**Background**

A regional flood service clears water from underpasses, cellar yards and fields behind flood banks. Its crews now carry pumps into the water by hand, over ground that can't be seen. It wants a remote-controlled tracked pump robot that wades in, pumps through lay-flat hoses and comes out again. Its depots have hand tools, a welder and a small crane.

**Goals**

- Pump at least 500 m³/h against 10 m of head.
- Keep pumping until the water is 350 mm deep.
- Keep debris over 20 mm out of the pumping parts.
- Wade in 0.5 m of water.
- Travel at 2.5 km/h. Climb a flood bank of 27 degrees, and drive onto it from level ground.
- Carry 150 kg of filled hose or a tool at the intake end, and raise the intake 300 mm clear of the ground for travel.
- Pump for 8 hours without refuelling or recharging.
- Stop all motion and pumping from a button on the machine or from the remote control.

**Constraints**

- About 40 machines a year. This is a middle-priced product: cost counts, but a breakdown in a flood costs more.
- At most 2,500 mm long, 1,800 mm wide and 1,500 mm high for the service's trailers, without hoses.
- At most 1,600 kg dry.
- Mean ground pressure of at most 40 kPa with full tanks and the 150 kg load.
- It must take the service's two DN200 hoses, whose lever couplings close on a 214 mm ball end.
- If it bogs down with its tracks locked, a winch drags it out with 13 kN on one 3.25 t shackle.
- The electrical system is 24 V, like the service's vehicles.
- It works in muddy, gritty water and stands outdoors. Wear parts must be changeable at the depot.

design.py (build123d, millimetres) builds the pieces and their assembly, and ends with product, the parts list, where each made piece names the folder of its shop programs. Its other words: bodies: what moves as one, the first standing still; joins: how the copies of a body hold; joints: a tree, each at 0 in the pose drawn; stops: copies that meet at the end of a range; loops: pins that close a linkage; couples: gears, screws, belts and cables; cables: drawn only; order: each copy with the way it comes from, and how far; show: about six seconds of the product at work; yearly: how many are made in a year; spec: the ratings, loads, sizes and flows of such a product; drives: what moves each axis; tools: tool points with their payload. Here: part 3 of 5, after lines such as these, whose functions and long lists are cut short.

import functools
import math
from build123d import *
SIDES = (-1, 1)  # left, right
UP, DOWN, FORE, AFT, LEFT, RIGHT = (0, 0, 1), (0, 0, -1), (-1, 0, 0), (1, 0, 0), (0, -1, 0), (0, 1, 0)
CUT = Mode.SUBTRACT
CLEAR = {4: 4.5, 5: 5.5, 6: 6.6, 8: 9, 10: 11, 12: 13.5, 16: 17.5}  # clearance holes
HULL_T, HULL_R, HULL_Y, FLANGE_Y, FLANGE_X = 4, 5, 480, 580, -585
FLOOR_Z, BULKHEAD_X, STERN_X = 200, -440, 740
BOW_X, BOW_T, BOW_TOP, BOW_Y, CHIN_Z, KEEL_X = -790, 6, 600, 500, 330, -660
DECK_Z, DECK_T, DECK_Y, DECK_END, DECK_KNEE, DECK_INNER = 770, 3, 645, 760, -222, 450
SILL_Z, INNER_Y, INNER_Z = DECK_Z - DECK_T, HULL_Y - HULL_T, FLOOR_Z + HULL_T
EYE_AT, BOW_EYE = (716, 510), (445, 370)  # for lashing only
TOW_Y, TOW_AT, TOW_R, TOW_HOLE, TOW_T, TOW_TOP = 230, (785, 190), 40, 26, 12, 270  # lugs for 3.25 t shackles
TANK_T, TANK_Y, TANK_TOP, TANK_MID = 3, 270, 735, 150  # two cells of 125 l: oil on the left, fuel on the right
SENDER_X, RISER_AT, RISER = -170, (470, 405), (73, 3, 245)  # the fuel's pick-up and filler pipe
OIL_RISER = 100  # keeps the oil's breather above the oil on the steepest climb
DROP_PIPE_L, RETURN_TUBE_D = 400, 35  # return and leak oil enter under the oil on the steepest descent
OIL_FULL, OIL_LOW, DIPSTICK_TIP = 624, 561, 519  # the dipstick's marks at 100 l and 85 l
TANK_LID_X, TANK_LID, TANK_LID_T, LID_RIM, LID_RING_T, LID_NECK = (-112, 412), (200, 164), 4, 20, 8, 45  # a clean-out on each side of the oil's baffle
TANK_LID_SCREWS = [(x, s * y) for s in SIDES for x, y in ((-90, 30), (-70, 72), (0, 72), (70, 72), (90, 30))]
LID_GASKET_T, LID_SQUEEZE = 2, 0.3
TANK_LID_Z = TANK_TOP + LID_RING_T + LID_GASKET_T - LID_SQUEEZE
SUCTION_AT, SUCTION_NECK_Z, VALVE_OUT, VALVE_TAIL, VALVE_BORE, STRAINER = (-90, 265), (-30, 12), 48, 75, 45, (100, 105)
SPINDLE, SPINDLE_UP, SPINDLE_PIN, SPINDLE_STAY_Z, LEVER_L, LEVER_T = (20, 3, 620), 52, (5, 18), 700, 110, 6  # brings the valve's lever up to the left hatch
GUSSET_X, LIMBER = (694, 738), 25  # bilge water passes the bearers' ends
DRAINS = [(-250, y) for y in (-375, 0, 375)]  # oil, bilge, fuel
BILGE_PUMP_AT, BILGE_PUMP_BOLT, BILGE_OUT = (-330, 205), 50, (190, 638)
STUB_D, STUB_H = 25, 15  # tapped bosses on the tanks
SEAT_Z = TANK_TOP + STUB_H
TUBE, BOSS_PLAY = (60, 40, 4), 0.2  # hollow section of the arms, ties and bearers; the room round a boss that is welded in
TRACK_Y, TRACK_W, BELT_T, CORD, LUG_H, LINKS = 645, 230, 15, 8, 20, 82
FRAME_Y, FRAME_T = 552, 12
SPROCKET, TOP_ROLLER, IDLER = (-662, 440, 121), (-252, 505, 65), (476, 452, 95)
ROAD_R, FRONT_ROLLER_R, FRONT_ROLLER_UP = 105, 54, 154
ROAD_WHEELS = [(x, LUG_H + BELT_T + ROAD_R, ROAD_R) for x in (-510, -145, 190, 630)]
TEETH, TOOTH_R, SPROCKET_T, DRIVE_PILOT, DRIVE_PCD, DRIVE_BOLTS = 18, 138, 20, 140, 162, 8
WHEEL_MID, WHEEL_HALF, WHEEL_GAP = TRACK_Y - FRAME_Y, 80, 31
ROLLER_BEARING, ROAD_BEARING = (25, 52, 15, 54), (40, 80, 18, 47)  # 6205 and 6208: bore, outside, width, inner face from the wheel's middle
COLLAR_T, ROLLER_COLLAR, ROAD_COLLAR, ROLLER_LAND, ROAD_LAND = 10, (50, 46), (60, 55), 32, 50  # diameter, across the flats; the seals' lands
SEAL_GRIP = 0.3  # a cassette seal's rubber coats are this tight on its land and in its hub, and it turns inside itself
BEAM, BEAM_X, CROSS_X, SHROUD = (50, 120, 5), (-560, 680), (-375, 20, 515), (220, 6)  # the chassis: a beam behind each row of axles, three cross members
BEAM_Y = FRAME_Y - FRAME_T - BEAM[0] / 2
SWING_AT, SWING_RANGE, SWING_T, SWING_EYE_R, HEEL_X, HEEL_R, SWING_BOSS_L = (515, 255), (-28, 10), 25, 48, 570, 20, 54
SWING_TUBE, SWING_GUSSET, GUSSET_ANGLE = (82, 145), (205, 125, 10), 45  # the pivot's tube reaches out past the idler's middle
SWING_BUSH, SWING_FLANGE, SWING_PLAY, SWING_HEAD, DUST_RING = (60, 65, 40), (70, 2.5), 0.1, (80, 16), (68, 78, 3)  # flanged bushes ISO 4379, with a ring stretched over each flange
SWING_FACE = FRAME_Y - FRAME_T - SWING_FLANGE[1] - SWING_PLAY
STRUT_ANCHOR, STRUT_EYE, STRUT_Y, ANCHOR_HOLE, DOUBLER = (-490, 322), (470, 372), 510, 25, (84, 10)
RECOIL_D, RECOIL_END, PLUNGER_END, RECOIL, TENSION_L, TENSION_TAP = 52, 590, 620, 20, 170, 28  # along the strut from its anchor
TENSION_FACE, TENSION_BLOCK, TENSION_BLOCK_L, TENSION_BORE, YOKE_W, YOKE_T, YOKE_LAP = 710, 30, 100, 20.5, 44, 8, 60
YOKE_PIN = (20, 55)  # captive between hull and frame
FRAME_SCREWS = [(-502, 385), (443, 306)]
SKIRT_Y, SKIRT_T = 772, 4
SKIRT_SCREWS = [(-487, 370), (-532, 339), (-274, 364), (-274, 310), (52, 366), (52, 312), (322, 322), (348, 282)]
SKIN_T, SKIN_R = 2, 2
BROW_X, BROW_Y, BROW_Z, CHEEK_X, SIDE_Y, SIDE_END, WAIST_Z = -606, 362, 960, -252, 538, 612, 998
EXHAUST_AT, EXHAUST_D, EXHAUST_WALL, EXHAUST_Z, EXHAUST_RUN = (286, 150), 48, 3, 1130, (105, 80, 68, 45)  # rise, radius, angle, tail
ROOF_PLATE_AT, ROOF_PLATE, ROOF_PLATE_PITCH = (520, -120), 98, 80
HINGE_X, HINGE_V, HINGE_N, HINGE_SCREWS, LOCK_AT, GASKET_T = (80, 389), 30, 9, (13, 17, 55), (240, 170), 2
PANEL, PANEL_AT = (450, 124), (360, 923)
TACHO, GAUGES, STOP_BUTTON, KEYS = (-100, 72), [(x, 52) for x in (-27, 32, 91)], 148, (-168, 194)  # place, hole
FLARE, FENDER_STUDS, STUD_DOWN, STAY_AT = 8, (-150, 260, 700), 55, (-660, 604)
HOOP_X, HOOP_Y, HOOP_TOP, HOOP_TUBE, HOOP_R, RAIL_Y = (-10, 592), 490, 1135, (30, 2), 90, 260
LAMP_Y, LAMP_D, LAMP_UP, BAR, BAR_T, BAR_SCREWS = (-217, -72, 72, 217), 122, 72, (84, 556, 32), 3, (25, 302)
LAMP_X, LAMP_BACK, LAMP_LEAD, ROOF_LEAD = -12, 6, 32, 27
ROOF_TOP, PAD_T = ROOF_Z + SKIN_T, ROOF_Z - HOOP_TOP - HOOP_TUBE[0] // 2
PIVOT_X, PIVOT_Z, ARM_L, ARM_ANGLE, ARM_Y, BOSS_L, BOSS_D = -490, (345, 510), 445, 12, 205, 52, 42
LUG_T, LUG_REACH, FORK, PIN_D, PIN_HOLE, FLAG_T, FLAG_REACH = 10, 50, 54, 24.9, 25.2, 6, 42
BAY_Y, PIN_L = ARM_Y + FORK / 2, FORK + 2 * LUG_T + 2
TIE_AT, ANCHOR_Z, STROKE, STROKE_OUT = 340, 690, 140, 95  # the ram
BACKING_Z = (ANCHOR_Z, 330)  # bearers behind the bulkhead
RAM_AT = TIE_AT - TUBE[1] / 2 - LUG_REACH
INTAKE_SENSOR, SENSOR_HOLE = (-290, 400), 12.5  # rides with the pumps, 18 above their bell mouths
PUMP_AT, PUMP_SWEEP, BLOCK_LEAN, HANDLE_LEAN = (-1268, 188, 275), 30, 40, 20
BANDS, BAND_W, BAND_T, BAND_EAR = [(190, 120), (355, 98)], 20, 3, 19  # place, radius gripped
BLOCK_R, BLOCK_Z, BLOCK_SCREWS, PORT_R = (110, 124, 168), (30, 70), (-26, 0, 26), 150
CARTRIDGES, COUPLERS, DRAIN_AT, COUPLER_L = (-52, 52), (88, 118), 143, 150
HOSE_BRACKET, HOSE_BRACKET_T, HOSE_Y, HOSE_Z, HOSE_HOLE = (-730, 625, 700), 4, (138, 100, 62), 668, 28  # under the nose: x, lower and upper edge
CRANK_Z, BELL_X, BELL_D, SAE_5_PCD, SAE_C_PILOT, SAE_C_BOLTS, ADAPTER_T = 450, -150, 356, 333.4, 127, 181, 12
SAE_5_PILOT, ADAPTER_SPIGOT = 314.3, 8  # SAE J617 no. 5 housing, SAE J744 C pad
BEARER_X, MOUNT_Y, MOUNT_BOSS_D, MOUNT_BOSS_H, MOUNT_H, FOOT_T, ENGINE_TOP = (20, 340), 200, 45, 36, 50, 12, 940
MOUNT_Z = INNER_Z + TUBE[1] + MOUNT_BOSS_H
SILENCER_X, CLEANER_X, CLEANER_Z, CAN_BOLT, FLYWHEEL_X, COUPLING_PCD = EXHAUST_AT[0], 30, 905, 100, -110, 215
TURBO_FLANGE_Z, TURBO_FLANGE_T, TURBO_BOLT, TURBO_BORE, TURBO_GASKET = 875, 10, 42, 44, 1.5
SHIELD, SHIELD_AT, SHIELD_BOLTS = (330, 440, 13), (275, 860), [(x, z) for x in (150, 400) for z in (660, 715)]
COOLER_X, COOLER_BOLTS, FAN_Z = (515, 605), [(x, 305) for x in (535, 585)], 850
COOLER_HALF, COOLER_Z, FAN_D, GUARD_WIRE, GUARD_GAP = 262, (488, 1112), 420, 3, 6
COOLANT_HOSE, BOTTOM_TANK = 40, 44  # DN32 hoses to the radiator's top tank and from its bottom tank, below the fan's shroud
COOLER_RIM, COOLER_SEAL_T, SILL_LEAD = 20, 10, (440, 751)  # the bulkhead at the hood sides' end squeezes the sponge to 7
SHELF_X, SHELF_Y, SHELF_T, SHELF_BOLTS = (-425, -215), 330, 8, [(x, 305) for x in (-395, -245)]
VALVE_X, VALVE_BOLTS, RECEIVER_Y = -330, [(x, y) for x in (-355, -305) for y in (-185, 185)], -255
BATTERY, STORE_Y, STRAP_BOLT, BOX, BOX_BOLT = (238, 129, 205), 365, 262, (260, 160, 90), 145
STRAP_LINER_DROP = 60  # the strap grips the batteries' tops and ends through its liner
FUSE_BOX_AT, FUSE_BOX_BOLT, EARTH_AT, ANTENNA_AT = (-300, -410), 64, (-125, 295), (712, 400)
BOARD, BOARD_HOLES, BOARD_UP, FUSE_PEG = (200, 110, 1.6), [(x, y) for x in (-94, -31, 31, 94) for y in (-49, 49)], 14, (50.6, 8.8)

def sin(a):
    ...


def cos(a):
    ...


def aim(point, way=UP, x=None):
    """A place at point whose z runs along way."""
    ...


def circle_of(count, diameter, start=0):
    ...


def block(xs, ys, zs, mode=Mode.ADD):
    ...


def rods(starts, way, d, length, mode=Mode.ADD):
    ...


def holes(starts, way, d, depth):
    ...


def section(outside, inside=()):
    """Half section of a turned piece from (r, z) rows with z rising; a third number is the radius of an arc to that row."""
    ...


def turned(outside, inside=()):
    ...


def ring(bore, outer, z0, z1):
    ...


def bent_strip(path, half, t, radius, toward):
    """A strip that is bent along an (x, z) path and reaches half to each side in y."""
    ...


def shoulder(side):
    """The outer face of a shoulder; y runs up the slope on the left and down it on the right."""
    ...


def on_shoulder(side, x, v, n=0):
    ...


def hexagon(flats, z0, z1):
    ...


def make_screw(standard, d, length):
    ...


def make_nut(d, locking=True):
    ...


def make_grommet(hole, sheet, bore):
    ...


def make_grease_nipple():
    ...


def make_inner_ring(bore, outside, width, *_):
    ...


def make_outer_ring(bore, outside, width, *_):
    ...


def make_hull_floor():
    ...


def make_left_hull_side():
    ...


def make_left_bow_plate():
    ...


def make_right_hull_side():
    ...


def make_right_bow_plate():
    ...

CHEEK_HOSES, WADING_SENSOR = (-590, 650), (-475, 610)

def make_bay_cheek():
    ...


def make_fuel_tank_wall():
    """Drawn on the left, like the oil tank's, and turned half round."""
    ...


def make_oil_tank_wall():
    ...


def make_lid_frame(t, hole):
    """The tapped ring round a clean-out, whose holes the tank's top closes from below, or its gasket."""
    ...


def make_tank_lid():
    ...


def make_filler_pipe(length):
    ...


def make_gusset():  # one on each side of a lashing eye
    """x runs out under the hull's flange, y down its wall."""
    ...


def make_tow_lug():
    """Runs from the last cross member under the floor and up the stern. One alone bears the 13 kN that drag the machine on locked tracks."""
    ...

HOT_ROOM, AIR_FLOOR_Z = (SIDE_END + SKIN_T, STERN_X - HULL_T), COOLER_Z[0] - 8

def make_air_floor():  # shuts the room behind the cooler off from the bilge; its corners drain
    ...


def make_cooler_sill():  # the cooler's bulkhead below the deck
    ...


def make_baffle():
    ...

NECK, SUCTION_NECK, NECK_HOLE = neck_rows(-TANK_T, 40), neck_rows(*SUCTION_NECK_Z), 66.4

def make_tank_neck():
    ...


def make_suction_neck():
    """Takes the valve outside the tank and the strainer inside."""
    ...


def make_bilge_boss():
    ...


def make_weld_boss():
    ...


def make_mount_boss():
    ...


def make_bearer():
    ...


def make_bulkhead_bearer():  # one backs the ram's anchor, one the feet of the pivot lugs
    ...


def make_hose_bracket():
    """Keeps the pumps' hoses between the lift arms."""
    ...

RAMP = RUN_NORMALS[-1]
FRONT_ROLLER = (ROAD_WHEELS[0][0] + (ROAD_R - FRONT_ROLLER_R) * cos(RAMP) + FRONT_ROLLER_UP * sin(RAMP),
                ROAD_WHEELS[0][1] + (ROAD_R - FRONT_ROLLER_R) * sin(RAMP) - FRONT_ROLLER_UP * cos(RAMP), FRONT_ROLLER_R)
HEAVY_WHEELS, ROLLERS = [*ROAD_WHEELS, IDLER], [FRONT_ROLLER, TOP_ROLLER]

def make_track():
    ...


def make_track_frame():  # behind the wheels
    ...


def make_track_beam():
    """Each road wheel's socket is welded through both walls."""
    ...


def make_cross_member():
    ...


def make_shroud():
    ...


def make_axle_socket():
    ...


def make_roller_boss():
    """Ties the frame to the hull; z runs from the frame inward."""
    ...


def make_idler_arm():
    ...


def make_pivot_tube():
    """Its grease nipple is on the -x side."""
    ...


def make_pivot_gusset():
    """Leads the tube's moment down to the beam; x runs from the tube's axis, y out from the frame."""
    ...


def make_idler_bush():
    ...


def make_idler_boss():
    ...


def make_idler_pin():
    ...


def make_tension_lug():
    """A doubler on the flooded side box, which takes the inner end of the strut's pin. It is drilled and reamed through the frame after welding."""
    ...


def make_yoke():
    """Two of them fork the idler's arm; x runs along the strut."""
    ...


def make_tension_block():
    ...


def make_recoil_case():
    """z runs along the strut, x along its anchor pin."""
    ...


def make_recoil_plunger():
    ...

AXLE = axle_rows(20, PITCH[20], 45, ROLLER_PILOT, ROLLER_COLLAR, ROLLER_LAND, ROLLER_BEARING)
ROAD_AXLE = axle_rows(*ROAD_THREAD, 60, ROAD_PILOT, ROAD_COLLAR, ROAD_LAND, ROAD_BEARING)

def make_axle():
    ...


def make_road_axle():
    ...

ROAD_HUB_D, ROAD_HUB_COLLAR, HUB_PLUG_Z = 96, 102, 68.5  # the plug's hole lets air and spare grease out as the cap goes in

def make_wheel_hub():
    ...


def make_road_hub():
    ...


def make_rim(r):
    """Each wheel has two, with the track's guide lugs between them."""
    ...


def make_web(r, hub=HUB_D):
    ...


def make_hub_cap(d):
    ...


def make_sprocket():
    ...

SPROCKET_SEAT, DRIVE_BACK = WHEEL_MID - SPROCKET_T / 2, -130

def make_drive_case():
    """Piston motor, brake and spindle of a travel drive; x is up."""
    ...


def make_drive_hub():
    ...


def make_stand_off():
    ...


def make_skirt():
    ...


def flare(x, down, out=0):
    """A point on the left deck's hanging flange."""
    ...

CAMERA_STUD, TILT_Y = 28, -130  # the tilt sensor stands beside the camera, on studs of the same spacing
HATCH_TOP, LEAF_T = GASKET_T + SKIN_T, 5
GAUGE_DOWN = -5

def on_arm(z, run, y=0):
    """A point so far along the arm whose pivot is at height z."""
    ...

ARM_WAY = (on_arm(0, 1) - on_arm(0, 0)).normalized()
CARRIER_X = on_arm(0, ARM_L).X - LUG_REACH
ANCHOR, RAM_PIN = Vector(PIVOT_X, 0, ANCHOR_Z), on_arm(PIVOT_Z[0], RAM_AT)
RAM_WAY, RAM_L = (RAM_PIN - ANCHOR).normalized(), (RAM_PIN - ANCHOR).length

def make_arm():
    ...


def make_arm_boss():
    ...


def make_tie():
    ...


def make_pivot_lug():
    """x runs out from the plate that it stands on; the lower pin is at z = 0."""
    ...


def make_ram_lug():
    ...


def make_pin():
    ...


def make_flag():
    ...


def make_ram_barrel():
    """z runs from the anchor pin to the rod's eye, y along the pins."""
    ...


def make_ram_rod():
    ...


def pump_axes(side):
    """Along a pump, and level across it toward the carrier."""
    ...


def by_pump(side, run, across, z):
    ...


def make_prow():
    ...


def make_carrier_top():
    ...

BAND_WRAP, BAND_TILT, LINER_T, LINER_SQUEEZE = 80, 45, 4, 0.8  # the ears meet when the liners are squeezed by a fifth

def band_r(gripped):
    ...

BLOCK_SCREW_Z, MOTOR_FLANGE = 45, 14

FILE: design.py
def make_valve_block(hand):
    with BuildPart() as part:
        block(BLOCK_R[:2], (-38, 38), BLOCK_Z)
        block(BLOCK_R[1:], (-72 * hand, 155 * hand), BLOCK_Z)
        chamfer(part.edges().filter_by(Axis.Z).group_by(Axis.X)[-1], 5)
        holes([(BLOCK_R[0], y, BLOCK_SCREW_Z) for y in BLOCK_SCREWS], AFT, CLEAR[8], 60)
        holes([(PORT_R, y * hand, BLOCK_Z[1]) for y in COUPLERS], DOWN, 22, 16)
        holes([(PORT_R, DRAIN_AT * hand, BLOCK_Z[1])], DOWN, 12, 16)
        holes([(PORT_R - 4, y, BLOCK_Z[1]) for y in CARTRIDGES], DOWN, 20, 16)
        rods([(PORT_R - 4, 0, BLOCK_Z[1])], UP, 16, 40)
    return part.part


def make_cartridge():
    with BuildPart() as part:
        revolve(section([(10, -14), (10, 0), (12, 0), (12, 48), (9, 50), (9, 66), (7, 68)]), Axis.Z)
        hexagon(27, 0, 20)
    return part.part


def make_coupler(thread, r):
    with BuildPart() as part:
        revolve(section([(thread / 2, -14), (thread / 2, 0), (r - 2, 0), (r - 2, 16), (r, 16), (r, 78), (r - 3, 80), (r - 3, 104), (r - 0.5, 104), (r - 0.5, COUPLER_L - 3), (r - 2, COUPLER_L)]), Axis.Z)
        hexagon(2 * r - 4, 0, 12)
        hexagon(2 * r - 4, 84, 100)
    return part.part


# ---------------------------------------------------------------- power pack and controls

FOOT_Z, FEET = MOUNT_Z + MOUNT_H, [(x, s * MOUNT_Y) for x in BEARER_X for s in SIDES]
CAN_SEATS = (CLEANER_X, CLEANER_Z), (SILENCER_X, ENGINE_TOP)
CAN_BOLTS = [(x + a * 60, s * CAN_BOLT, z) for x, z in CAN_SEATS for a, s in ((-1, -1), (1, 1), (-1, 1), (1, -1))]
STARTER, ALTERNATOR, TURBO = (140, -185, 530), (285, -190, 750), (200, 160, 790)
TURBO_BOLTS = [(SILENCER_X + a * TURBO_BOLT, TURBO[1]) for a in SIDES]


def exhaust_flange(x, z, t, hole):
    with BuildPart() as part:
        with BuildSketch(Plane((x, TURBO[1], z))):
            SlotOverall(2 * TURBO_BOLT + 24, 64)
            Circle(TURBO_BORE / 2, mode=CUT)
            with GridLocations(2 * TURBO_BOLT, 0, 2, 1):
                Circle(hole / 2, mode=CUT)
        extrude(amount=t)
    return part.part


def make_engine():
    with BuildPart() as part:
        block((-60, 400), (-130, 130), (380, 720))
        block((-20, 380), (-110, 110), (262, 380))
        block((-50, 390), (-105, 105), (720, 820))
        block((-40, 380), (-72, 72), (820, 885))
        fillet(part.edges().filter_by(Axis.X).group_by(Axis.Z)[-1] + part.edges().filter_by(Axis.X).group_by(Axis.Z)[0], 22)
        rods([(BELL_X, 0, CRANK_Z)], AFT, BELL_D, 92)
        holes([(BELL_X, 0, CRANK_Z)], AFT, SAE_5_PILOT + 0.05, 75)
        holes([(BELL_X, 0, CRANK_Z)], AFT, 60.1, 130.1)
        rods([(400, 0, CRANK_Z), (400, 0, 690)], AFT, 140, 30)
        rods([(-60, *STARTER[1:])], AFT, 95, STARTER[0] + 60)
        block((-60, -20), (-200, -100), (490, 570))
        rods([ALTERNATOR], AFT, 125, 135)
        block((330, 380), (-170, -100), (690, 740))
        rods([(-20, s * 125, 775) for s in SIDES], AFT, 60, 290)
        rods([TURBO], AFT, 130, 110)
        rods([(SILENCER_X, *TURBO[1:])], UP, TURBO_BORE + 10, TURBO_FLANGE_Z - TURBO[2])
        add(exhaust_flange(SILENCER_X, TURBO_FLANGE_Z, -TURBO_FLANGE_T, 8))
        holes([(SILENCER_X, *TURBO[1:])], UP, TURBO_BORE, TURBO_FLANGE_Z - TURBO[2])
        rods([(60, -165, 660)], UP, 32, 190)  # hand pump that empties the sump
        rods([(90, 165, 470), (220, -165, 500)], UP, 85, 130)
        for x, y in FEET:
            block((x - 35, x + 35), (y / 2, 1.18 * y), (FOOT_Z, FOOT_Z + FOOT_T))
            block((x - 35, x + 35), (y / 2, 0.72 * y), (FOOT_Z, 440))
        for x, z in CAN_SEATS:
            block((x - 45, x + 45), (-60, 60), (880, z))
            block((x - 75, x + 75), (-115, 115), (z - 14, z))
        holes([(x, y, FOOT_Z) for x, y in FEET], UP, CLEAR[12], FOOT_T)
        holes(CAN_BOLTS, DOWN, 8, 14)
        holes([(BELL_X, y, CRANK_Z + z) for y, z in circle_of(8, SAE_5_PCD, 22.5)], AFT, 10, 24)
    return part.part


def make_flywheel():
    """z runs forward from the flywheel's face."""
    with BuildPart() as part:
        revolve(section([(30, -90), (30, -34.9), (45, -34.9), (45, -30), (145, -30), (145, 0)]), Axis.Z)
        holes([(x, y, 0) for x, y in circle_of(4, COUPLING_PCD)], DOWN, 10, 22)
    return part.part


def make_coupling():
    with BuildPart() as part:
        revolve(section([(120, 0), (120, 8), (75, 8), (75, 24), (35, 24), (35, 38)], [(16, 0), (16, 38)]), Axis.Z)
        block((0, 19.3), (-4.02, 4.02), (0, 38), CUT)
        holes([(x, y, 0) for x, y in circle_of(4, COUPLING_PCD)], UP, CLEAR[10], 8)
    return part.part


def make_adapter():
    """z runs forward, x is up."""
    with BuildPart() as part:
        revolve(section([(SAE_5_PILOT / 2 - 0.05, -ADAPTER_SPIGOT), (SAE_5_PILOT / 2 - 0.05, 0), (BELL_D / 2, 0), (BELL_D / 2, ADAPTER_T)],
                        [(SAE_C_PILOT / 2 + 0.05, z) for z in (-ADAPTER_SPIGOT, ADAPTER_T)]), Axis.Z)
        holes([(x, y, 0) for x, y in circle_of(8, SAE_5_PCD, 22.5)], UP, CLEAR[10], ADAPTER_T)
        holes([(0, s * SAE_C_BOLTS / 2, ADAPTER_T) for s in SIDES], DOWN, 16, ADAPTER_T + ADAPTER_SPIGOT)
    return part.part


PUMP_FACE, PUMP_PORTS, INLET_Y, INLET_WAY, INLET_L = BELL_X - ADAPTER_T, 200, SUCTION_NECK_Z[1] + VALVE_OUT - TANK_Y, Vector(-cos(20), 0, -sin(20)), 70


def make_oil_pump():
    """z runs forward from the flange, x is up."""
    with BuildPart() as part:
        revolve(section([(SAE_C_PILOT / 2, -10), (SAE_C_PILOT / 2, 0), (70, 0), (70, 75), (85, 90), (85, 170)], [(16.05, -10), (16.05, 30), (25, 30), (25, 90), (0, 90), (0, 170)]), Axis.Z)
        with BuildSketch():
            SlotOverall(216, 44, rotation=90)
            Circle(40, mode=CUT)
        extrude(amount=20)
        block((-70, 70), (-80, 80), (170, 232))
        block((70, 125), (-30, 30), (80, 165))
        rods([(0, 74, PUMP_PORTS)], RIGHT, 50, 20)
        rods([(0, INLET_Y - 30, PUMP_PORTS)], RIGHT, 60, -INLET_Y - 44)  # DN50 suction elbow
        rods([(0, INLET_Y, PUMP_PORTS)], INLET_WAY, 51, INLET_L)
        holes([(0, s * SAE_C_BOLTS / 2, 0) for s in SIDES], UP, CLEAR[16], 20)
    return part.part


def make_oil_pump_shaft():
    with BuildPart() as part:
        revolve(section([(15.98, -49), (15.98, 30.1), (24.9, 30.1), (24.9, 89.9)]), Axis.Z)
        block((12, 19), (-4, 4), (-47, -16))
    return part.part


def make_engine_mount():
    return turned([(6, -25), (6, 0), (37.5, 0), (37.5, 4), (34, 25, -70), (37.5, MOUNT_H - 4, -70), (37.5, MOUNT_H)], [(0, -25), (0, MOUNT_H - 16), (6, MOUNT_H - 16), (6, MOUNT_H)])


def can(d, length):
    """A drum across the engine, on a foot that bolts to its bracket."""
    block((-75, 75), (-115, 115), (0, 6))
    block((-35, 35), (-80, 80), (6, 40))
    rods([(0, -length / 2, 22 + d / 2)], RIGHT, d, length)
    holes([(x - CLEANER_X, y, 0) for x, y, _ in CAN_BOLTS[:4]], UP, CLEAR[8], 6)


CLEANER_OUTLET, OUTLET_WAY = (145, 12), Vector(0, sin(25), -cos(25))  # leans out, to keep the hose off the exhaust manifold


def make_air_cleaner():
    with BuildPart() as part:
        can(160, 340)
        rods([(0, CLEANER_OUTLET[0], CLEANER_OUTLET[1])], -OUTLET_WAY, 44, 60)
    return part.part


PIPE_SOCKET, PIPE_THREAD = 48, 62  # the lock nut sets the way that the pipe points


def make_silencer():
    up, inlet = EXHAUST_Z - ENGINE_TOP, TURBO_FLANGE_Z + TURBO_GASKET - ENGINE_TOP
    with BuildPart() as part:
        can(160, 420)
        rods([(0, EXHAUST_AT[1], 150)], UP, 60, up - 153 + PIPE_SOCKET)
        rods([(0, TURBO[1], inlet)], UP, TURBO_BORE + 6, 40 - inlet)
        add(exhaust_flange(0, inlet, TURBO_FLANGE_T, CLEAR[8]))
        holes([(0, -207, 102)], RIGHT, 154, 414)
        holes([(0, TURBO[1], inlet)], UP, TURBO_BORE, 60 - inlet)
        holes([(0, EXHAUST_AT[1], 150)], UP, EXHAUST_D - 2 * EXHAUST_WALL, up - 150)
        holes([(0, EXHAUST_AT[1], up - 3)], UP, EXHAUST_D, PIPE_SOCKET)
    return part.part


def make_heat_shield():
    """Stands between the exhaust side and the fuel and batteries, with air behind it; y runs down."""
    w, h, flange = SHIELD
    with BuildPart() as part:
        add(bent_strip([(-w / 2, flange), (-w / 2, 0), (w / 2, 0), (w / 2, flange)], h / 2, SKIN_T, SKIN_R, AFT))
        holes([(x - SHIELD_AT[0], SHIELD_AT[1] - z, 0) for x, z in SHIELD_BOLTS], UP, CLEAR[8], SKIN_T)
    return part.part

def make_cooler():
    x0 = COOLER_X[0]
    with BuildPart() as part:
        block(COOLER_X, (-COOLER_HALF, COOLER_HALF), COOLER_Z)
        block((x0 - 45, x0), (-235, 235), (COOLER_Z[0] + BOTTOM_TANK, COOLER_Z[1] - 27))
        holes([(x0 - 45, 0, FAN_Z)], AFT, FAN_D, 45)
        add([aim((x0 - 50, 0, FAN_Z), AFT) * ring(2 * r - 2 * GUARD_WIRE, 2 * r, 0, GUARD_WIRE) for r in range(FAN_D // 2, 58, -GUARD_WIRE - GUARD_GAP)])  # finger guard
        block((x0 - 55, x0 - 45), (-230, 230), (FAN_Z - 14, FAN_Z + 14))
        block((x0 - 55, x0 - 45), (-14, 14), (FAN_Z - 230, FAN_Z + 230))
        rods([(x0 - 95, 0, FAN_Z)], AFT, 110, 52)
        rods([(x0 - 43, 0, FAN_Z)], AFT, 16, 36)
        rods([(x0 - 7, 0, FAN_Z)], AFT, 26, 3)
        block((ROOF_PLATE_AT[0] - 32, x0 + 35), (ROOF_PLATE_AT[1] - 70, ROOF_PLATE_AT[1] + 70), (1095, 1160))
        rods([(*ROOF_PLATE_AT, 1160)], UP, 50, 45)
        for s in SIDES:
            block(COOLER_X, (s * 260, s * 325), (SEAT_Z, SEAT_Z + 8))
        holes([(x, s * y, SEAT_Z) for x, y in COOLER_BOLTS for s in SIDES], UP, CLEAR[8], 8)
    return part.part


def make_cooler_seal():
    with BuildPart() as part:
        with BuildSketch(Plane.YZ.offset(COOLER_X[1])):
            with Locations((0, sum(COOLER_Z) / 2)):
                for inset, mode in ((0, Mode.ADD), (COOLER_RIM, CUT)):
                    Rectangle(2 * (COOLER_HALF - inset), COOLER_Z[1] - COOLER_Z[0] - 2 * inset, mode=mode)
        extrude(amount=COOLER_SEAL_T)
    return part.part


def make_fan():
    blade = Solid.make_box(165, 80, 3, Plane((32, -40, -1.5))).rotate(Axis.X, 20).translate((0, 0, 18))
    with BuildPart() as part:
        add([blade.rotate(Axis.Z, 360 * k / 7) for k in range(7)])
        revolve(section([(60, 0.1), (60, 35.9)]), Axis.Z)
        holes([(0, 0, 0)], UP, 16.1, 36)
    return part.part


def make_shelf():
    with BuildPart() as part:
        with BuildSketch(Plane.XY.offset(SEAT_Z)):
            with Locations((sum(SHELF_X) / 2, 0)):
                RectangleRounded(SHELF_X[1] - SHELF_X[0], 2 * SHELF_Y, 10)
            with Locations(*[(x, s * y) for x, y in SHELF_BOLTS for s in SIDES]):
                Circle(CLEAR[8] / 2, mode=CUT)
            with Locations(*VALVE_BOLTS, *[(VALVE_X + s * 62, RECEIVER_Y) for s in SIDES]):
                Circle(4, mode=CUT)
        extrude(amount=SHELF_T)
    return part.part


SECTIONS, PORT_Z = [-125 + 50 * k for k in range(6)], (32, 72)


def make_valve_bank():
    """Inlet, six sections and end plate; work ports face forward, the coils stand on top."""
    with BuildPart() as part:
        block((-45, 45), (-200, 200), (0, 12))
        block((-45, 45), (-172, 172), (0, 95))
        for y in SECTIONS:
            block((-50, 50), (y - 23, y + 23), (8, 105))
        rods([(x, y, 105) for x in (-25, 25) for y in SECTIONS], UP, 40, 55)
        rods([(-50, y, z) for y in SECTIONS for z in PORT_Z], FORE, 28, 22)
        rods([(45, s * 160, 50) for s in SIDES], AFT, 24, 22)
        holes([(x - VALVE_X, y, 0) for x, y in VALVE_BOLTS], UP, CLEAR[8], 12)
    return part.part


def make_receiver():
    with BuildPart() as part:
        block((-50, 50), (-30, 30), (0, 45))
        fillet(part.edges().filter_by(Axis.Z), 6)
        block((-73, 73), (-14, 14), (0, 4))
        rods([(-30, 0, 45)], UP, 10, 12)
        holes([(s * 62, 0, 0) for s in SIDES], UP, CLEAR[8], 4)
    return part.part


def make_antenna():
    return turned([(6, -12), (6, 0), (18, 0), (18, 8), (7, 40), (3, 44), (2, 330)])


def make_fuse_box():
    with BuildPart() as part:
        block((-30, 30), (-50, 50), (0, 55))
        fillet(part.edges().filter_by(Axis.Z), 6)
        block((-14, 14), (-FUSE_BOX_BOLT - 11, FUSE_BOX_BOLT + 11), (0, 4))
        holes([(0, s * FUSE_BOX_BOLT, 0) for s in SIDES], UP, CLEAR[8], 4)
    return part.part


def make_bilge_pump():
    """Its strainer hangs just above the floor, between two bosses."""
    with BuildPart() as part:
        revolve(section([(32, 2 - STUB_H), (32, 12), (28, 16), (28, 80), (22, 88)]), Axis.Z)
        block((-BILGE_PUMP_BOLT - 12, BILGE_PUMP_BOLT + 12), (-14, 14), (0, 4))
        rods([(0, 42, 4)], UP, 19, 60)
        block((-6, 6), (0, 42), (4, 18))
        holes([(s * BILGE_PUMP_BOLT, 0, 0) for s in SIDES], UP, CLEAR[8], 4)
    return part.part


def make_bilge_outlet():
    return turned([(9.5, -40), (9.5, -14), (11, -14), (11, 0), (18, 0), (17, 4)], [(7, -40), (7, 4)])


def make_filler_cap():
    with BuildPart() as part:
        revolve(section([(30, -16), (30, 0), (40, 0), (40, 22), (34, 28)]), Axis.Z)
        block((-32, 32), (-5, 5), (28, 40))
    return part.part


def make_dipstick_cap():
    seat = TANK_LID_Z + TANK_LID_T + OIL_RISER + NECK[0][-1][1]
    with BuildPart() as part:
        add(make_filler_cap())
        rods([(0, 0, 0)], DOWN, 5, seat - DIPSTICK_TIP)
        add([ring(4, 6, z - seat - 0.5, z - seat + 0.5) for z in (OIL_FULL, OIL_LOW)], mode=CUT)
    return part.part


def make_tank_insert(d, length):
    """Screws into a tank's neck: the return filter, the leak oil's drop pipe, the oil's sensor, or the fuel pick-up with its level sender."""
    with BuildPart() as part:
        revolve(section([(d / 2, -length), (d / 2, -16), (30, -16), (30, 0), (40, 0), (40, 45), (30, 55)]), Axis.Z)
        hexagon(36, 55, 67)
    return part.part


def make_return_filter():
    with BuildPart() as part:
        add(make_tank_insert(56, 280))
        rods([(0, 0, 0)], DOWN, RETURN_TUBE_D, DROP_PIPE_L)
    return part.part


BALL_R, STEM_D, STAY_R = 33, SPINDLE[0] - 2 * SPINDLE[1] - 0.4, 22


def valve_ports():
    for way in (DOWN, AFT):
        holes([(0, 0, VALVE_OUT)], way, VALVE_BORE, VALVE_TAIL)
    add(Pos(0, 0, VALVE_OUT) * Solid.make_sphere(VALVE_BORE / 2 + 1), mode=CUT)


def make_suction_valve():
    """x runs along the hose tail, y up the stem."""
    with BuildPart() as part:
        revolve(section([(30, -20), (30, 0), (36, 0), (36, VALVE_OUT + 28), (28, VALVE_OUT + 36)]), Axis.Z)
        hexagon(70, 0, 16)
        rods([(0, 0, VALVE_OUT)], AFT, 51, VALVE_TAIL)
        rods([(0, 0, VALVE_OUT)], RIGHT, 30, SPINDLE_UP - 2)
        with Locations((0, 0, VALVE_OUT)):
            Sphere(BALL_R + 0.1, mode=CUT)
        holes([(0, 0, VALVE_OUT)], RIGHT, STEM_D + 0.1, SPINDLE_UP)
        valve_ports()
    return part.part


def make_valve_ball():
    """Its port is an L, which a quarter turn closes toward the tank."""
    pin, up = SPINDLE_PIN
    with BuildPart() as part:
        with Locations((0, 0, VALVE_OUT)):
            Sphere(BALL_R)
        rods([(0, 0, VALVE_OUT)], RIGHT, STEM_D, SPINDLE_UP + 2 * up)
        holes([(0, SPINDLE_UP + up, 0)], UP, pin + 0.1, 2 * VALVE_OUT)
        valve_ports()
    return part.part


def make_valve_spindle():
    (d, wall, length), (pin, up) = SPINDLE, SPINDLE_PIN
    with BuildPart() as part:
        add(ring(d - 2 * wall, d, 0, length))
        holes([(-d / 2, 0, up)], AFT, pin, d)
    return part.part


def make_valve_lever():
    with BuildPart() as part:
        with BuildSketch():
            with Locations((LEVER_L / 2, 0)):
                SlotCenterToCenter(LEVER_L, SPINDLE[0] + 8)
        extrude(amount=LEVER_T)
    return part.part


def make_spindle_stay():
    """Stands on the tank's wall; x runs from the spindle to the wall."""
    with BuildPart() as part:
        with BuildSketch():
            Circle(STAY_R)
            Rectangle(TANK_Y + INLET_Y, 2 * STAY_R, align=(Align.MIN, Align.CENTER))
            Circle(HOSE_HOLE / 2, mode=CUT)
        extrude(amount=HOSE_BRACKET_T)
    return part.part


def make_strainer():
    d, length = STRAINER
    with BuildPart() as part:
        revolve(section([(30, -16), (30, 16), (d / 2, 16), (d / 2, length)], [(VALVE_BORE / 2, -16), (VALVE_BORE / 2, length - 3), (0, length - 3), (0, length)]), Axis.Z)
        hexagon(70, 0, 16)
        holes([(0, 0, 0)], UP, VALVE_BORE, 16)
    return part.part


def make_drain_plug():
    with BuildPart() as part:
        revolve(section([(16.5, -16), (16.5, 0), (20, 0), (20, 4)]), Axis.Z)
        hexagon(27, 4, 16)
    return part.part


POST = (85, 40, 20)


def make_battery():
    length, w, h = BATTERY
    with BuildPart() as part:  # JIS B24
        block((-length / 2, length / 2), (-w / 2, w / 2), (0, h))
        fillet(part.edges().filter_by(Axis.Z) + part.edges().group_by(Axis.Z)[-1], 6)
        rods([(s * POST[0], POST[1], h) for s in SIDES], UP, 18, POST[2])
    return part.part


def make_terminal(fused):
    """Clamps on a post, under its insulating cover."""
    with BuildPart() as part:
        block((-16, 16 + 40 * fused), (-15, 15), (0, POST[2] + 6))
        fillet(part.edges().filter_by(Axis.Z), 5)
        holes([(0, 0, 0)], UP, 18, POST[2])
    return part.part


def make_battery_tray():
    w = BATTERY[1] / 2 + 4.5
    with BuildPart() as part:
        add(bent_strip([(-w, 30), (-w, 0), (w, 0), (w, 30)], BATTERY[0] - 10, SKIN_T, SKIN_R, AFT))
    return part.part


STRAP_HALF, STRAP_H = (size + LINER_T - LINER_SQUEEZE for size in (BATTERY[0], TANK_TOP + SKIN_T + BATTERY[2] - SEAT_Z))


def make_battery_strap():
    x, top, foot = STRAP_HALF, STRAP_H, STRAP_BOLT + 14
    with BuildPart() as part:
        add(bent_strip([(-foot, 0), (-x, 0), (-x, top), (x, top), (x, 0), (foot, 0)], 15, DECK_T, 3, UP))
        holes([(s * STRAP_BOLT, 0, 0) for s in SIDES], UP, CLEAR[8], DECK_T)
    return part.part


def make_strap_liner():
    x, top, end = STRAP_HALF, STRAP_H, STRAP_H - STRAP_LINER_DROP
    with BuildPart() as part:
        add(bent_strip([(-x, end), (-x, top), (x, top), (x, end)], BAND_W / 2, LINER_T, 2, AFT))
    return part.part


LID_SCREWS = [(a * (BOX[0] / 2 - 9), b * (BOX[1] / 2 - 9)) for a in SIDES for b in SIDES]
GLANDS, GLAND_Z = [33 * k for k in range(-3, 4)], 62
PLUGS = {"Valves": (-90, 37), "Front loom": (-86, -38), "Lamps": (66, 37), "Panel": (12, -38), "Supply": (46, 38), "Fan": (24, 37), "Engine": (58, -38), "Bilge": (80, 37), "Tank": (-8, -38)}  # pin 1


def make_control_box():
    length, w, h = BOX
    with BuildPart() as part:
        block((-length / 2, length / 2), (-w / 2, w / 2), (0, h))
        fillet(part.edges().filter_by(Axis.Z), 8)
        block((4 - length / 2, length / 2 - 4), (4 - w / 2, w / 2 - 4), (4, h), CUT)
        block((-BOX_BOLT - 12, BOX_BOLT + 12), (-20, 20), (0, 4))
        rods([(x, y, 4) for x, y in LID_SCREWS], UP, 15, h - 4)
        rods([(x, y, 4) for x, y in BOARD_HOLES], UP, 9, BOARD_UP - 4)
        rods([(x, w / 2, GLAND_Z) for x in GLANDS], RIGHT, 24, 18)
        holes([(x, w / 2 - 5, GLAND_Z) for x in GLANDS], RIGHT, 12.5, 25)
        holes([(x, y, h) for x, y in LID_SCREWS], DOWN, 6, 16)
        holes([(x, y, BOARD_UP) for x, y in BOARD_HOLES], DOWN, 4, 9)
        holes([(s * BOX_BOLT, 0, 0) for s in SIDES], UP, CLEAR[8], 4)
    return part.part


def make_control_lid():
    with BuildPart() as part:
        with BuildSketch():
            RectangleRounded(*BOX[:2], 8)
            with Locations(*LID_SCREWS):
                Circle(CLEAR[6] / 2, mode=CUT)
        extrude(amount=5)
    return part.part


def make_board():
    with BuildPart() as part:
        with BuildSketch():
            Rectangle(*BOARD[:2])
            with Locations(*BOARD_HOLES):
                Circle(2.15, mode=CUT)
            with Locations(FUSE_PEG):
                Circle(1.2, mode=CUT)
        extrude(amount=BOARD[2])
    return part.part


def make_camera():
    with BuildPart() as part:
        with BuildSketch():
            SlotOverall(2 * CAMERA_STUD + 18, 34)
            with GridLocations(2 * CAMERA_STUD, 0, 2, 1):
                Circle(CLEAR[6] / 2, mode=CUT)
        extrude(amount=4)
        rods([(0, 0, 4)], UP, 32, 48)
    return part.part


def make_tilt_sensor():
    with BuildPart() as part:
        block((-37, 37), (-17, 17), (0, 4))
        block((-18, 18), (-17, 17), (4, 26))
        rods([(0, 0, 26)], UP, 14, 14)
        holes([(s * CAMERA_STUD, 0, 0) for s in SIDES], UP, CLEAR[6], 4)
    return part.part


def make_aux_coupler():
    with BuildPart() as part:  # ISO 16028 size 12.5
        revolve(section([(11, -30), (11, 0), (12.5, 0), (12.5, 58), (11, 60)]), Axis.Z)
        hexagon(27, 0, 12)
    return part.part


def make_level_sensor():
    with BuildPart() as part:
        revolve(section([(6, -18), (6, 0), (9, 0), (9, 50), (5, 55)]), Axis.Z)
        hexagon(19, 0, 8)
    return part.part


def make_ring_nut(d):
    with BuildPart() as part:
        if d > 50:
            rods([(0, 0, 0)], UP, d + 6, 10)
        else:
            hexagon({12: 18, 22: 27, 48: 55}[d], 0, {12: 6, 22: 5, 48: 8}[d])
        holes([(0, 0, 0)], UP, d, 10)
    return part.part


# ---------------------------------------------------------------- places; in each list the left side comes first

def at(places, piece):
    return [place * piece for place in places]


def within(places, *inner):
    return [place * spot for place in places for spot in inner]


def sided(points, way=UP):
    """Places at (x, y, z) on both sides; a way in y is mirrored too."""
    return [aim((x, s * y, z), (way[0], s * way[1], way[2])) for s in SIDES for x, y, z in points]


def on_frame(points, y=FRAME_Y):
    return [aim((x, s * y, z), (0, s, 0), UP) for s in SIDES for x, z, *_ in points]


def level(z, way=UP):
    return aim((0, 0, z), way)


def round_about(count, diameter, z, way=UP, start=0):
    return [aim((x, y, z), way) for x, y in circle_of(count, diameter, start)]


TANK_LIDS = [Pos(x, -STORE_Y, TANK_LID_Z) for x in TANK_LID_X]
LID_PORTS = within(TANK_LIDS, *[Pos(a * LID_NECK, 0, TANK_LID_T) for a in SIDES])
# leak oil, oil sensor, oil filler, return filter, fuel pick-up, fuel filler
NECKS = [*LID_PORTS[:2], LID_PORTS[2] * Pos(0, 0, OIL_RISER), LID_PORTS[3], Pos(SENDER_X, STORE_Y, TANK_TOP), Pos(*RISER_AT, TANK_TOP + RISER[2])]
VALVE_SPINDLE, SPINDLE_STAY = (aim((SUCTION_AT[0], INLET_Y, z), UP, LEFT) for z in (SUCTION_AT[1] + SPINDLE_UP, SPINDLE_STAY_Z))
NECK_TOP, SUCTION = level(NECK[0][-1][1]), aim((SUCTION_AT[0], -TANK_Y, SUCTION_AT[1]), RIGHT, FORE)
FLOOR_DRAINS, BILGE_PUMP = [aim((x, y, FLOOR_Z), DOWN) for x, y in DRAINS], Pos(*BILGE_PUMP_AT, INNER_Z + STUB_H)
FUSE_BOLTS, BILGE_BOLTS = [(FUSE_BOX_AT[0] + a * FUSE_BOX_BOLT, FUSE_BOX_AT[1]) for a in SIDES], [(BILGE_PUMP_AT[0] + a * BILGE_PUMP_BOLT, BILGE_PUMP_AT[1]) for a in SIDES]
SHIELD_Y = TANK_Y - STUB_H - SKIN_T
BOX_BOLTS, STRAP_BOLTS = [(TANK_MID + a * BOX_BOLT, -STORE_Y) for a in SIDES], [(TANK_MID + a * STRAP_BOLT, STORE_Y) for a in SIDES]
SHELF_FEET = [(x, s * y) for s in SIDES for x, y in SHELF_BOLTS + COOLER_BOLTS]
HEAVY, LIGHT = on_frame(HEAVY_WHEELS), on_frame(ROLLERS)
DISCS = level(WHEEL_MID - WHEEL_GAP, DOWN), level(WHEEL_MID + WHEEL_GAP)
HUB_MOUTH, CAP_SEAT = level(WHEEL_MID - WHEEL_HALF + 1), level(WHEEL_MID + WHEEL_HALF - 8)
DRIVES = on_frame([SPROCKET])
HUBS = [aim((SPROCKET[0], s * FRAME_Y, SPROCKET[1]), (0, s, 0), (cos(RAMP), 0, sin(RAMP))) for s in SIDES]


def bearing_places(wheels, bearing):
    *_, width, off = bearing
    return within(wheels, level(WHEEL_MID - off - width), level(WHEEL_MID + off))


STRUT_WAY = Vector(STRUT_EYE[0] - STRUT_ANCHOR[0], 0, STRUT_EYE[1] - STRUT_ANCHOR[1]).normalized()
STRUT_BARS = [aim((STRUT_ANCHOR[0], s * STRUT_Y, STRUT_ANCHOR[1]), STRUT_WAY, RIGHT) for s in SIDES]
TRACK_PINS = [aim((STRUT_ANCHOR[0], s * FRAME_Y, STRUT_ANCHOR[1]), (0, -s, 0), AFT) for s in SIDES]
PIVOT_TUBES = [aim((SWING_AT[0], s * (FRAME_Y - FRAME_T + SWING_TUBE[1] / 2), SWING_AT[1]), (0, s, 0), (-cos(GUSSET_ANGLE), 0, -sin(GUSSET_ANGLE))) for s in SIDES]
TUBE_ENDS = within(PIVOT_TUBES, level(-SWING_TUBE[1] / 2), level(SWING_TUBE[1] / 2, DOWN))
HOSE_PLATE = aim((HOSE_BRACKET[0], 0, HOSE_Z), AFT, RIGHT)
ARM_UP = Vector(-sin(ARM_ANGLE), 0, cos(ARM_ANGLE))
ARM_ENDS = [aim(on_arm(z, run, s * ARM_Y), RIGHT) for z in PIVOT_Z for s in SIDES for run in (0, ARM_L)]
INNER_LUG = ARM_Y - FORK / 2 - LUG_T / 2
PINS = [aim(on_arm(z, run, s * (INNER_LUG - LUG_T / 2)), (0, s, 0), way) for run in (0, ARM_L) for s in SIDES for z, way in zip(PIVOT_Z, (UP, DOWN))]
PINS += [aim(p - Vector(0, FORK / 2 + LUG_T, 0), RIGHT, way) for p, way in ((ANCHOR, FORE), (RAM_PIN, -ARM_WAY))]
RAM = aim(ANCHOR, RAM_WAY, Vector(RIGHT).cross(RAM_WAY))
PUMPS = [aim(by_pump(s, 0, 0, PUMP_AT[2]), pump_axes(s)[0], Vector(UP) * cos(BLOCK_LEAN) - pump_axes(s)[1] * sin(BLOCK_LEAN)) for s in SIDES]
BOWLS = [pump * Rot(0, 0, s * (BLOCK_LEAN + HANDLE_LEAN)) for s, pump in zip(SIDES, PUMPS)]


def band_ways(side):
    """Toward the middle of a clamp's fixed half, which cradles the pump, and toward its upper ear."""
    over = pump_axes(side)[1]
    return over * cos(BAND_TILT) + Vector(DOWN) * sin(BAND_TILT), over * sin(BAND_TILT) + Vector(UP) * cos(BAND_TILT)


def saddle_places(k):
    return [aim(by_pump(s, BANDS[k][0], 0, PUMP_AT[2]), UP, pump_axes(s)[1]) for s in SIDES]


def clamp_places(k, ways=(1, -1)):
    return [aim(by_pump(s, BANDS[k][0], 0, PUMP_AT[2]), band_ways(s)[1], band_ways(s)[0] * way) for s in SIDES for way in ways]


def clamp_bolts(way):
    return [place * aim((way * BAND_T, 0, a * (band_r(r) + BAND_EAR)), (way, 0, 0))
            for side in (0, 1) for k, (_, r) in enumerate(BANDS) for place in [clamp_places(k, (1,))[side]] for a in SIDES]


def on_block(across, r=PORT_R):
    return [pump * Pos(r, s * y, BLOCK_Z[1]) for s, pump in zip(SIDES, PUMPS) for y in across]


def radial(angle, r, z):
    return aim((r * cos(angle), r * sin(angle), z), (cos(angle), sin(angle), 0), UP)


def on_hatch(points, n):
    return [aim(on_shoulder(s, x, v, n), shoulder(s).z_dir, (-s, 0, 0)) for s in SIDES for x, v in points]


def hatch_plane(n):
    return [aim(on_shoulder(s, 0, 0, n), shoulder(s).z_dir * -s, AFT) for s in SIDES]


HINGES, LOCKS = on_hatch([(x, HINGE_V) for x in HINGE_X], 0), on_hatch([LOCK_AT], HATCH_TOP)
DASH = aim((PANEL_AT[0], -SIDE_Y - SKIN_T, PANEL_AT[1]), LEFT, AFT)
LAMPS = [Pos(HOOP_X[0] + LAMP_X, y, ROOF_TOP + BAR[2]) for y in LAMP_Y]
CRANK, CONTROL = aim((FLYWHEEL_X, 0, CRANK_Z), FORE, UP), Pos(TANK_MID, -STORE_Y, SEAT_Z)
ADAPTER, OIL_PUMP = aim((BELL_X, 0, CRANK_Z), FORE, UP), aim((PUMP_FACE, 0, CRANK_Z), FORE, UP)
BATTERIES = [Pos(TANK_MID + a * BATTERY[0] / 2, STORE_Y, TANK_TOP + SKIN_T) for a in SIDES]
POSTS = [battery * Pos(a * POST[0], POST[1], BATTERY[2]) for battery in BATTERIES for a in SIDES]  # from minus to plus


def on_dash(xs, z=SKIN_T, way=UP):
    return [DASH * aim((x, 0 if x == TACHO[0] else GAUGE_DOWN, z), way, AFT) for x in xs]


def cheek_place(s):
    way = Vector(CHEEK_X - BROW_X, s * (SIDE_Y - BROW_Y), 0).normalized()
    return aim(Vector(BROW_X, s * BROW_Y, 0) + Vector(-s * way.Y, s * way.X, 0) * (SKIN_T / 2), UP, way)


def on_flare(out):
    return [aim((x, -s * y, z), (0, -s * cos(FLARE), -sin(FLARE))) for s in SIDES for x, y, z in (flare(x, STUD_DOWN, out) for x in FENDER_STUDS)]


GAUGE_X = [x for x, _ in GAUGES]
EYE_BACKS = sided([(*EYE_AT, SILL_Z - HULL_T)], DOWN) + sided([(BOW_X, *BOW_EYE)], AFT)
SENSORS = [aim((CARRIER_X, *INTAKE_SENSOR), AFT, UP), aim((WADING_SENSOR[0], BAY_Y + LUG_T, WADING_SENSOR[1]), RIGHT, UP)]

if __name__ == "__main__":
    assembly = Compound(children=[
        make_hull_floor(),  # Hull floor-1
        make_left_hull_side(),  # Left hull side-1
        make_right_hull_side(),  # Right hull side-1
        make_left_bow_plate(),  # Left bow plate-1
        make_right_bow_plate(),  # Right bow plate-1
        *at([Pos(0, s * (BAY_Y + LUG_T / 2), 0) for s in SIDES], make_bay_cheek()),  # Bay cheek
        Pos(TANK_MID, 0, 0) * make_oil_tank_wall(),  # Oil tank wall-1
        Pos(TANK_MID, 0, 0) * Rot(0, 0, 180) * make_fuel_tank_wall(),  # Fuel tank wall-1
        *at([aim((TANK_MID, s * (INNER_Y + TANK_Y + TANK_T) / 2, (TANK_TOP - TANK_T + INNER_Z) / 2), AFT, UP) for s in SIDES], make_baffle()),  # Baffle
        *at(NECKS, make_tank_neck()),  # Tank neck
        SUCTION * make_suction_neck(),  # Suction neck-1
        *at([Pos(x, -STORE_Y, TANK_TOP) for x in TANK_LID_X], make_lid_frame(LID_RING_T, 6)),  # Tank lid ring
        *at(within(TANK_LIDS, level(LID_SQUEEZE / 2 - LID_GASKET_T)), make_lid_frame(LID_GASKET_T, CLEAR[6])),  # Tank lid gasket
        *at(TANK_LIDS, make_tank_lid()),  # Tank lid
        *at(within(TANK_LIDS, *[Pos(x, y, TANK_LID_T) for x, y in TANK_LID_SCREWS]), make_screw("ISO4762", 6, 12)),  # Tank lid screw
        SPINDLE_STAY * make_spindle_stay(),  # Spindle stay-1
        Pos(*RISER_AT, TANK_TOP) * make_filler_pipe(RISER[2]),  # Filler pipe-1
        LID_PORTS[2] * make_filler_pipe(OIL_RISER),  # Oil filler pipe-1
        *at(FLOOR_DRAINS, make_bilge_boss()),  # Bilge boss
        HOSE_PLATE * make_hose_bracket(),  # Hose bracket-1
        *at([HOSE_PLATE * Pos(s * y, 0, 0) for s in SIDES for y in HOSE_Y], make_grommet(HOSE_HOLE, HOSE_BRACKET_T, 20)),  # Hose grommet
        *at([aim((x, s * HULL_Y, SILL_Z - HULL_T), (-s, 0, 0), (0, s, 0)) for s in SIDES for x in GUSSET_X], make_gusset()),  # Gusset
        Pos(sum(HOT_ROOM) / 2, 0, AIR_FLOOR_Z) * make_air_floor(),  # Air floor-1
        make_cooler_sill(),  # Cooler sill-1
        aim((HOT_ROOM[0], *SILL_LEAD), FORE) * make_grommet(16, SKIN_T, 9),  # Sill grommet-1
        *at([Pos(0, s * TOW_Y, 0) for s in SIDES], make_tow_lug()),  # Tow lug
        *at([Pos(x, y, TANK_TOP) for x, y in SHELF_FEET + BOX_BOLTS + FUSE_BOLTS + STRAP_BOLTS + [EARTH_AT]] + [aim((x, TANK_Y, z), LEFT) for x, z in SHIELD_BOLTS]
            + [Pos(x, y, INNER_Z) for x, y in BILGE_BOLTS], make_weld_boss()),  # Weld boss
        *at([aim((x, 0, INNER_Z + TUBE[1] / 2), RIGHT, AFT) for x in BEARER_X], make_bearer()),  # Bearer
        *at([aim((BULKHEAD_X + HULL_T + TUBE[1] / 2, 0, z), RIGHT, UP) for z in BACKING_Z], make_bulkhead_bearer()),  # Bulkhead bearer
        *at([Pos(x, y, INNER_Z + TUBE[1]) for x, y in FEET], make_mount_boss()),  # Mount boss
        Pos(TANK_MID, STORE_Y, TANK_TOP) * Rot(0, 0, 90) * make_battery_tray(),  # Battery tray-1

        *at([aim((x, 0, FLOOR_Z - BEAM[0] / 2), RIGHT, UP) for x in CROSS_X], make_cross_member()),  # Cross member
        *at([aim((sum(BEAM_X) / 2, s * BEAM_Y, ROAD_WHEELS[0][1]), AFT, RIGHT) for s in SIDES], make_track_beam()),  # Track beam
        *at(on_frame([SPROCKET], HULL_Y), make_shroud()),  # Drive shroud
        *at([Pos(0, s * (FRAME_Y - FRAME_T / 2), 0) for s in SIDES], make_track_frame()),  # Track frame
        *at(on_frame(SKIRT_SCREWS), make_stand_off()),  # Stand-off
        *at(on_frame(FRAME_SCREWS), make_screw("ISO4017", 8, 10)),  # Frame screw
        *at(within(LIGHT, level(-FRAME_T, DOWN)), make_roller_boss()),  # Roller boss
        *at(HEAVY, make_axle_socket()),  # Axle socket
        *at(on_frame([STRUT_ANCHOR], HULL_Y), make_tension_lug()),  # Tension lug
        *at([Pos(0, s * STRUT_Y, 0) for s in SIDES], make_idler_arm()),  # Idler arm
        *at(on_frame([SWING_AT], SWING_FACE), make_idler_boss()),  # Idler boss
        *at(on_frame([SWING_AT], SWING_FACE), make_idler_pin()),  # Idler pin
        *at(PIVOT_TUBES, make_pivot_tube()),  # Pivot tube
        *at(within(PIVOT_TUBES, aim((0, 0, FRAME_T - SWING_TUBE[1] / 2), LEFT, AFT)), make_pivot_gusset()),  # Pivot gusset
        *at(TUBE_ENDS, make_idler_bush()),  # Idler bush
        *at(within(TUBE_ENDS, level(-(SWING_FLANGE[1] + SWING_PLAY + DUST_RING[2]) / 2)), ring(*DUST_RING[:2], 0, DUST_RING[2])),  # Dust ring
        *at(within(PIVOT_TUBES, aim((-SWING_TUBE[0] / 2, 0, 0), FORE)), make_grease_nipple()),  # Grease nipple
        *at(STRUT_BARS, make_recoil_case()),  # Recoil case
        *at(STRUT_BARS, make_recoil_plunger()),  # Recoil plunger
        *at(within(STRUT_BARS, level(PLUNGER_END - TENSION_TAP + TENSION_L)), ring(0, 20, -TENSION_L, 0)),  # Tension screw
        *at(within(STRUT_BARS, level(PLUNGER_END)), make_nut(20, False)),  # Tension nut
        *at(within(STRUT_BARS, level(TENSION_FACE, DOWN)), make_nut(20, False)),  # Tension lock nut
        *at(within(STRUT_BARS, level(TENSION_FACE)), make_tension_block()),  # Tension block
        *at(within(STRUT_BARS, *[aim((a * (TENSION_BLOCK + YOKE_T) / 2, 0, 0), AFT, UP) for a in SIDES]), make_yoke()),  # Yoke
        *at(on_frame([STRUT_EYE], STRUT_Y - YOKE_PIN[1] / 2), ring(0, YOKE_PIN[0], 0, YOKE_PIN[1])),  # Yoke pin
        *at(HEAVY, make_road_axle()),  # Road axle
        *at(within(HEAVY, level(WHEEL_MID)), make_road_hub()),  # Road hub
        *at(within(HEAVY, aim((ROAD_HUB_D / 2, 0, WHEEL_MID + HUB_PLUG_Z), AFT)), make_screw("ISO4017", 6, 8)),  # Hub plug
        *at(within(on_frame(ROAD_WHEELS), *DISCS), make_rim(ROAD_R)),  # Road wheel rim
        *at(within(on_frame(ROAD_WHEELS), *DISCS), make_web(ROAD_R, ROAD_HUB_D)),  # Road wheel web
        *at(within(on_frame([IDLER]), *DISCS), make_rim(IDLER[2])),  # Idler rim

        *at(within(on_frame([IDLER]), *DISCS), make_web(IDLER[2], ROAD_HUB_D)),  # Idler web
        *at(bearing_places(HEAVY, ROAD_BEARING), make_inner_ring(*ROAD_BEARING)),  # Road bearing inner
        *at(bearing_places(HEAVY, ROAD_BEARING), make_outer_ring(*ROAD_BEARING)),  # Road bearing outer
        *at(within(HEAVY, HUB_MOUTH), ring(ROAD_LAND - SEAL_GRIP, ROAD_BEARING[1] + SEAL_GRIP, 0, 12)),  # Road seal
        *at(within(HEAVY, level(ROAD_AXLE[-1][1])), ring(17, 50, 0, 3)),  # Road end washer
        *at(within(HEAVY, level(ROAD_AXLE[-1][1] + 3)), make_screw("ISO4017", 16, 30)),  # Road end bolt
        *at(within(HEAVY, CAP_SEAT), make_hub_cap(ROAD_BEARING[1])),  # Road cap
        *at(LIGHT, make_axle()),  # Stub axle
        *at(within(LIGHT, level(WHEEL_MID)), make_wheel_hub()),  # Wheel hub
        *at(within(on_frame([FRONT_ROLLER]), *DISCS), make_rim(FRONT_ROLLER_R)),  # Front roller rim
        *at(within(on_frame([FRONT_ROLLER]), *DISCS), make_web(FRONT_ROLLER_R)),  # Front roller web
        *at(within(on_frame([TOP_ROLLER]), *DISCS), make_rim(TOP_ROLLER[2])),  # Top roller rim
        *at(within(on_frame([TOP_ROLLER]), *DISCS), make_web(TOP_ROLLER[2])),  # Top roller web
        *at(bearing_places(LIGHT, ROLLER_BEARING), make_inner_ring(*ROLLER_BEARING)),  # Wheel bearing inner
        *at(bearing_places(LIGHT, ROLLER_BEARING), make_outer_ring(*ROLLER_BEARING)),  # Wheel bearing outer
        *at(within(LIGHT, HUB_MOUTH), ring(ROLLER_LAND - SEAL_GRIP, ROLLER_BEARING[1] + SEAL_GRIP, 0, 9)),  # Wheel seal
        *at(within(LIGHT, level(AXLE[-1][1])), ring(10.5, 30, 0, 2.5)),  # End washer
        *at(within(LIGHT, level(AXLE[-1][1] + 2.5)), make_screw("ISO4017", 10, 20)),  # End bolt
        *at(within(LIGHT, CAP_SEAT), make_hub_cap(ROLLER_BEARING[1])),  # Hub cap
        *at(DRIVES, make_drive_case()),  # Travel motor
        *at(HUBS, make_drive_hub()),  # Travel hub
        *at(within(DRIVES, *round_about(DRIVE_BOLTS, DRIVE_PCD, -FRAME_T, DOWN)), make_screw("ISO4762", 10, 30)),  # Drive screw
        *at(within(HUBS, level(SPROCKET_SEAT)), make_sprocket()),  # Sprocket
        *at(within(HUBS, *round_about(DRIVE_BOLTS, DRIVE_PCD, SPROCKET_SEAT + SPROCKET_T)), make_screw("ISO4762", 10, 35)),  # Sprocket screw
        *at([Pos(0, s * TRACK_Y, 0) for s in SIDES], make_track()),  # Track
        *at([Pos(0, s * (SKIRT_Y + SKIRT_T / 2), 0) for s in SIDES], make_skirt()),  # Skirt
        *at(on_frame(SKIRT_SCREWS, SKIRT_Y + SKIRT_T), make_screw("ISO7380", 8, 16)),  # Skirt screw

        *at([aim((BULKHEAD_X, s * INNER_LUG, PIVOT_Z[0]), UP, FORE) for s in SIDES]
            + [aim((CARRIER_X, s * y, on_arm(PIVOT_Z[0], ARM_L).Z), UP, AFT) for s in SIDES for y in (INNER_LUG, BAY_Y + LUG_T / 2)], make_pivot_lug()),  # Pivot lug
        *at([aim((BULKHEAD_X, s * (FORK + LUG_T) / 2, ANCHOR_Z), UP, FORE) for s in SIDES]
            + [aim(on_arm(PIVOT_Z[0], RAM_AT + LUG_REACH, s * (FORK + LUG_T) / 2), ARM_UP, -ARM_WAY) for s in SIDES], make_ram_lug()),  # Ram lug
        *at([aim(on_arm(z, ARM_L / 2, s * ARM_Y), ARM_WAY, ARM_UP) for z in PIVOT_Z for s in SIDES], make_arm()),  # Lift arm
        *at([aim(on_arm(z, TIE_AT), RIGHT, ARM_UP) for z in PIVOT_Z], make_tie()),  # Arm tie
        *at(ARM_ENDS, make_arm_boss()),  # Arm boss
        *at(within(ARM_ENDS, level(-25)), ring(25, 30.06, 0, 50)),  # Bush
        *at(PINS + TRACK_PINS, make_pin()),  # Pivot pin
        *at(PINS + TRACK_PINS, make_flag()),  # Pin flag
        *at(within(PINS + TRACK_PINS, aim((FLAG_REACH, 0, -FLAG_T), DOWN)), make_screw("ISO4017", 8, 16)),  # Flag screw
        RAM * make_ram_barrel(),  # Cylinder barrel-1
        RAM * make_ram_rod(),  # Cylinder rod-1
        make_prow(),  # Carrier prow-1
        make_carrier_top(),  # Carrier top-1
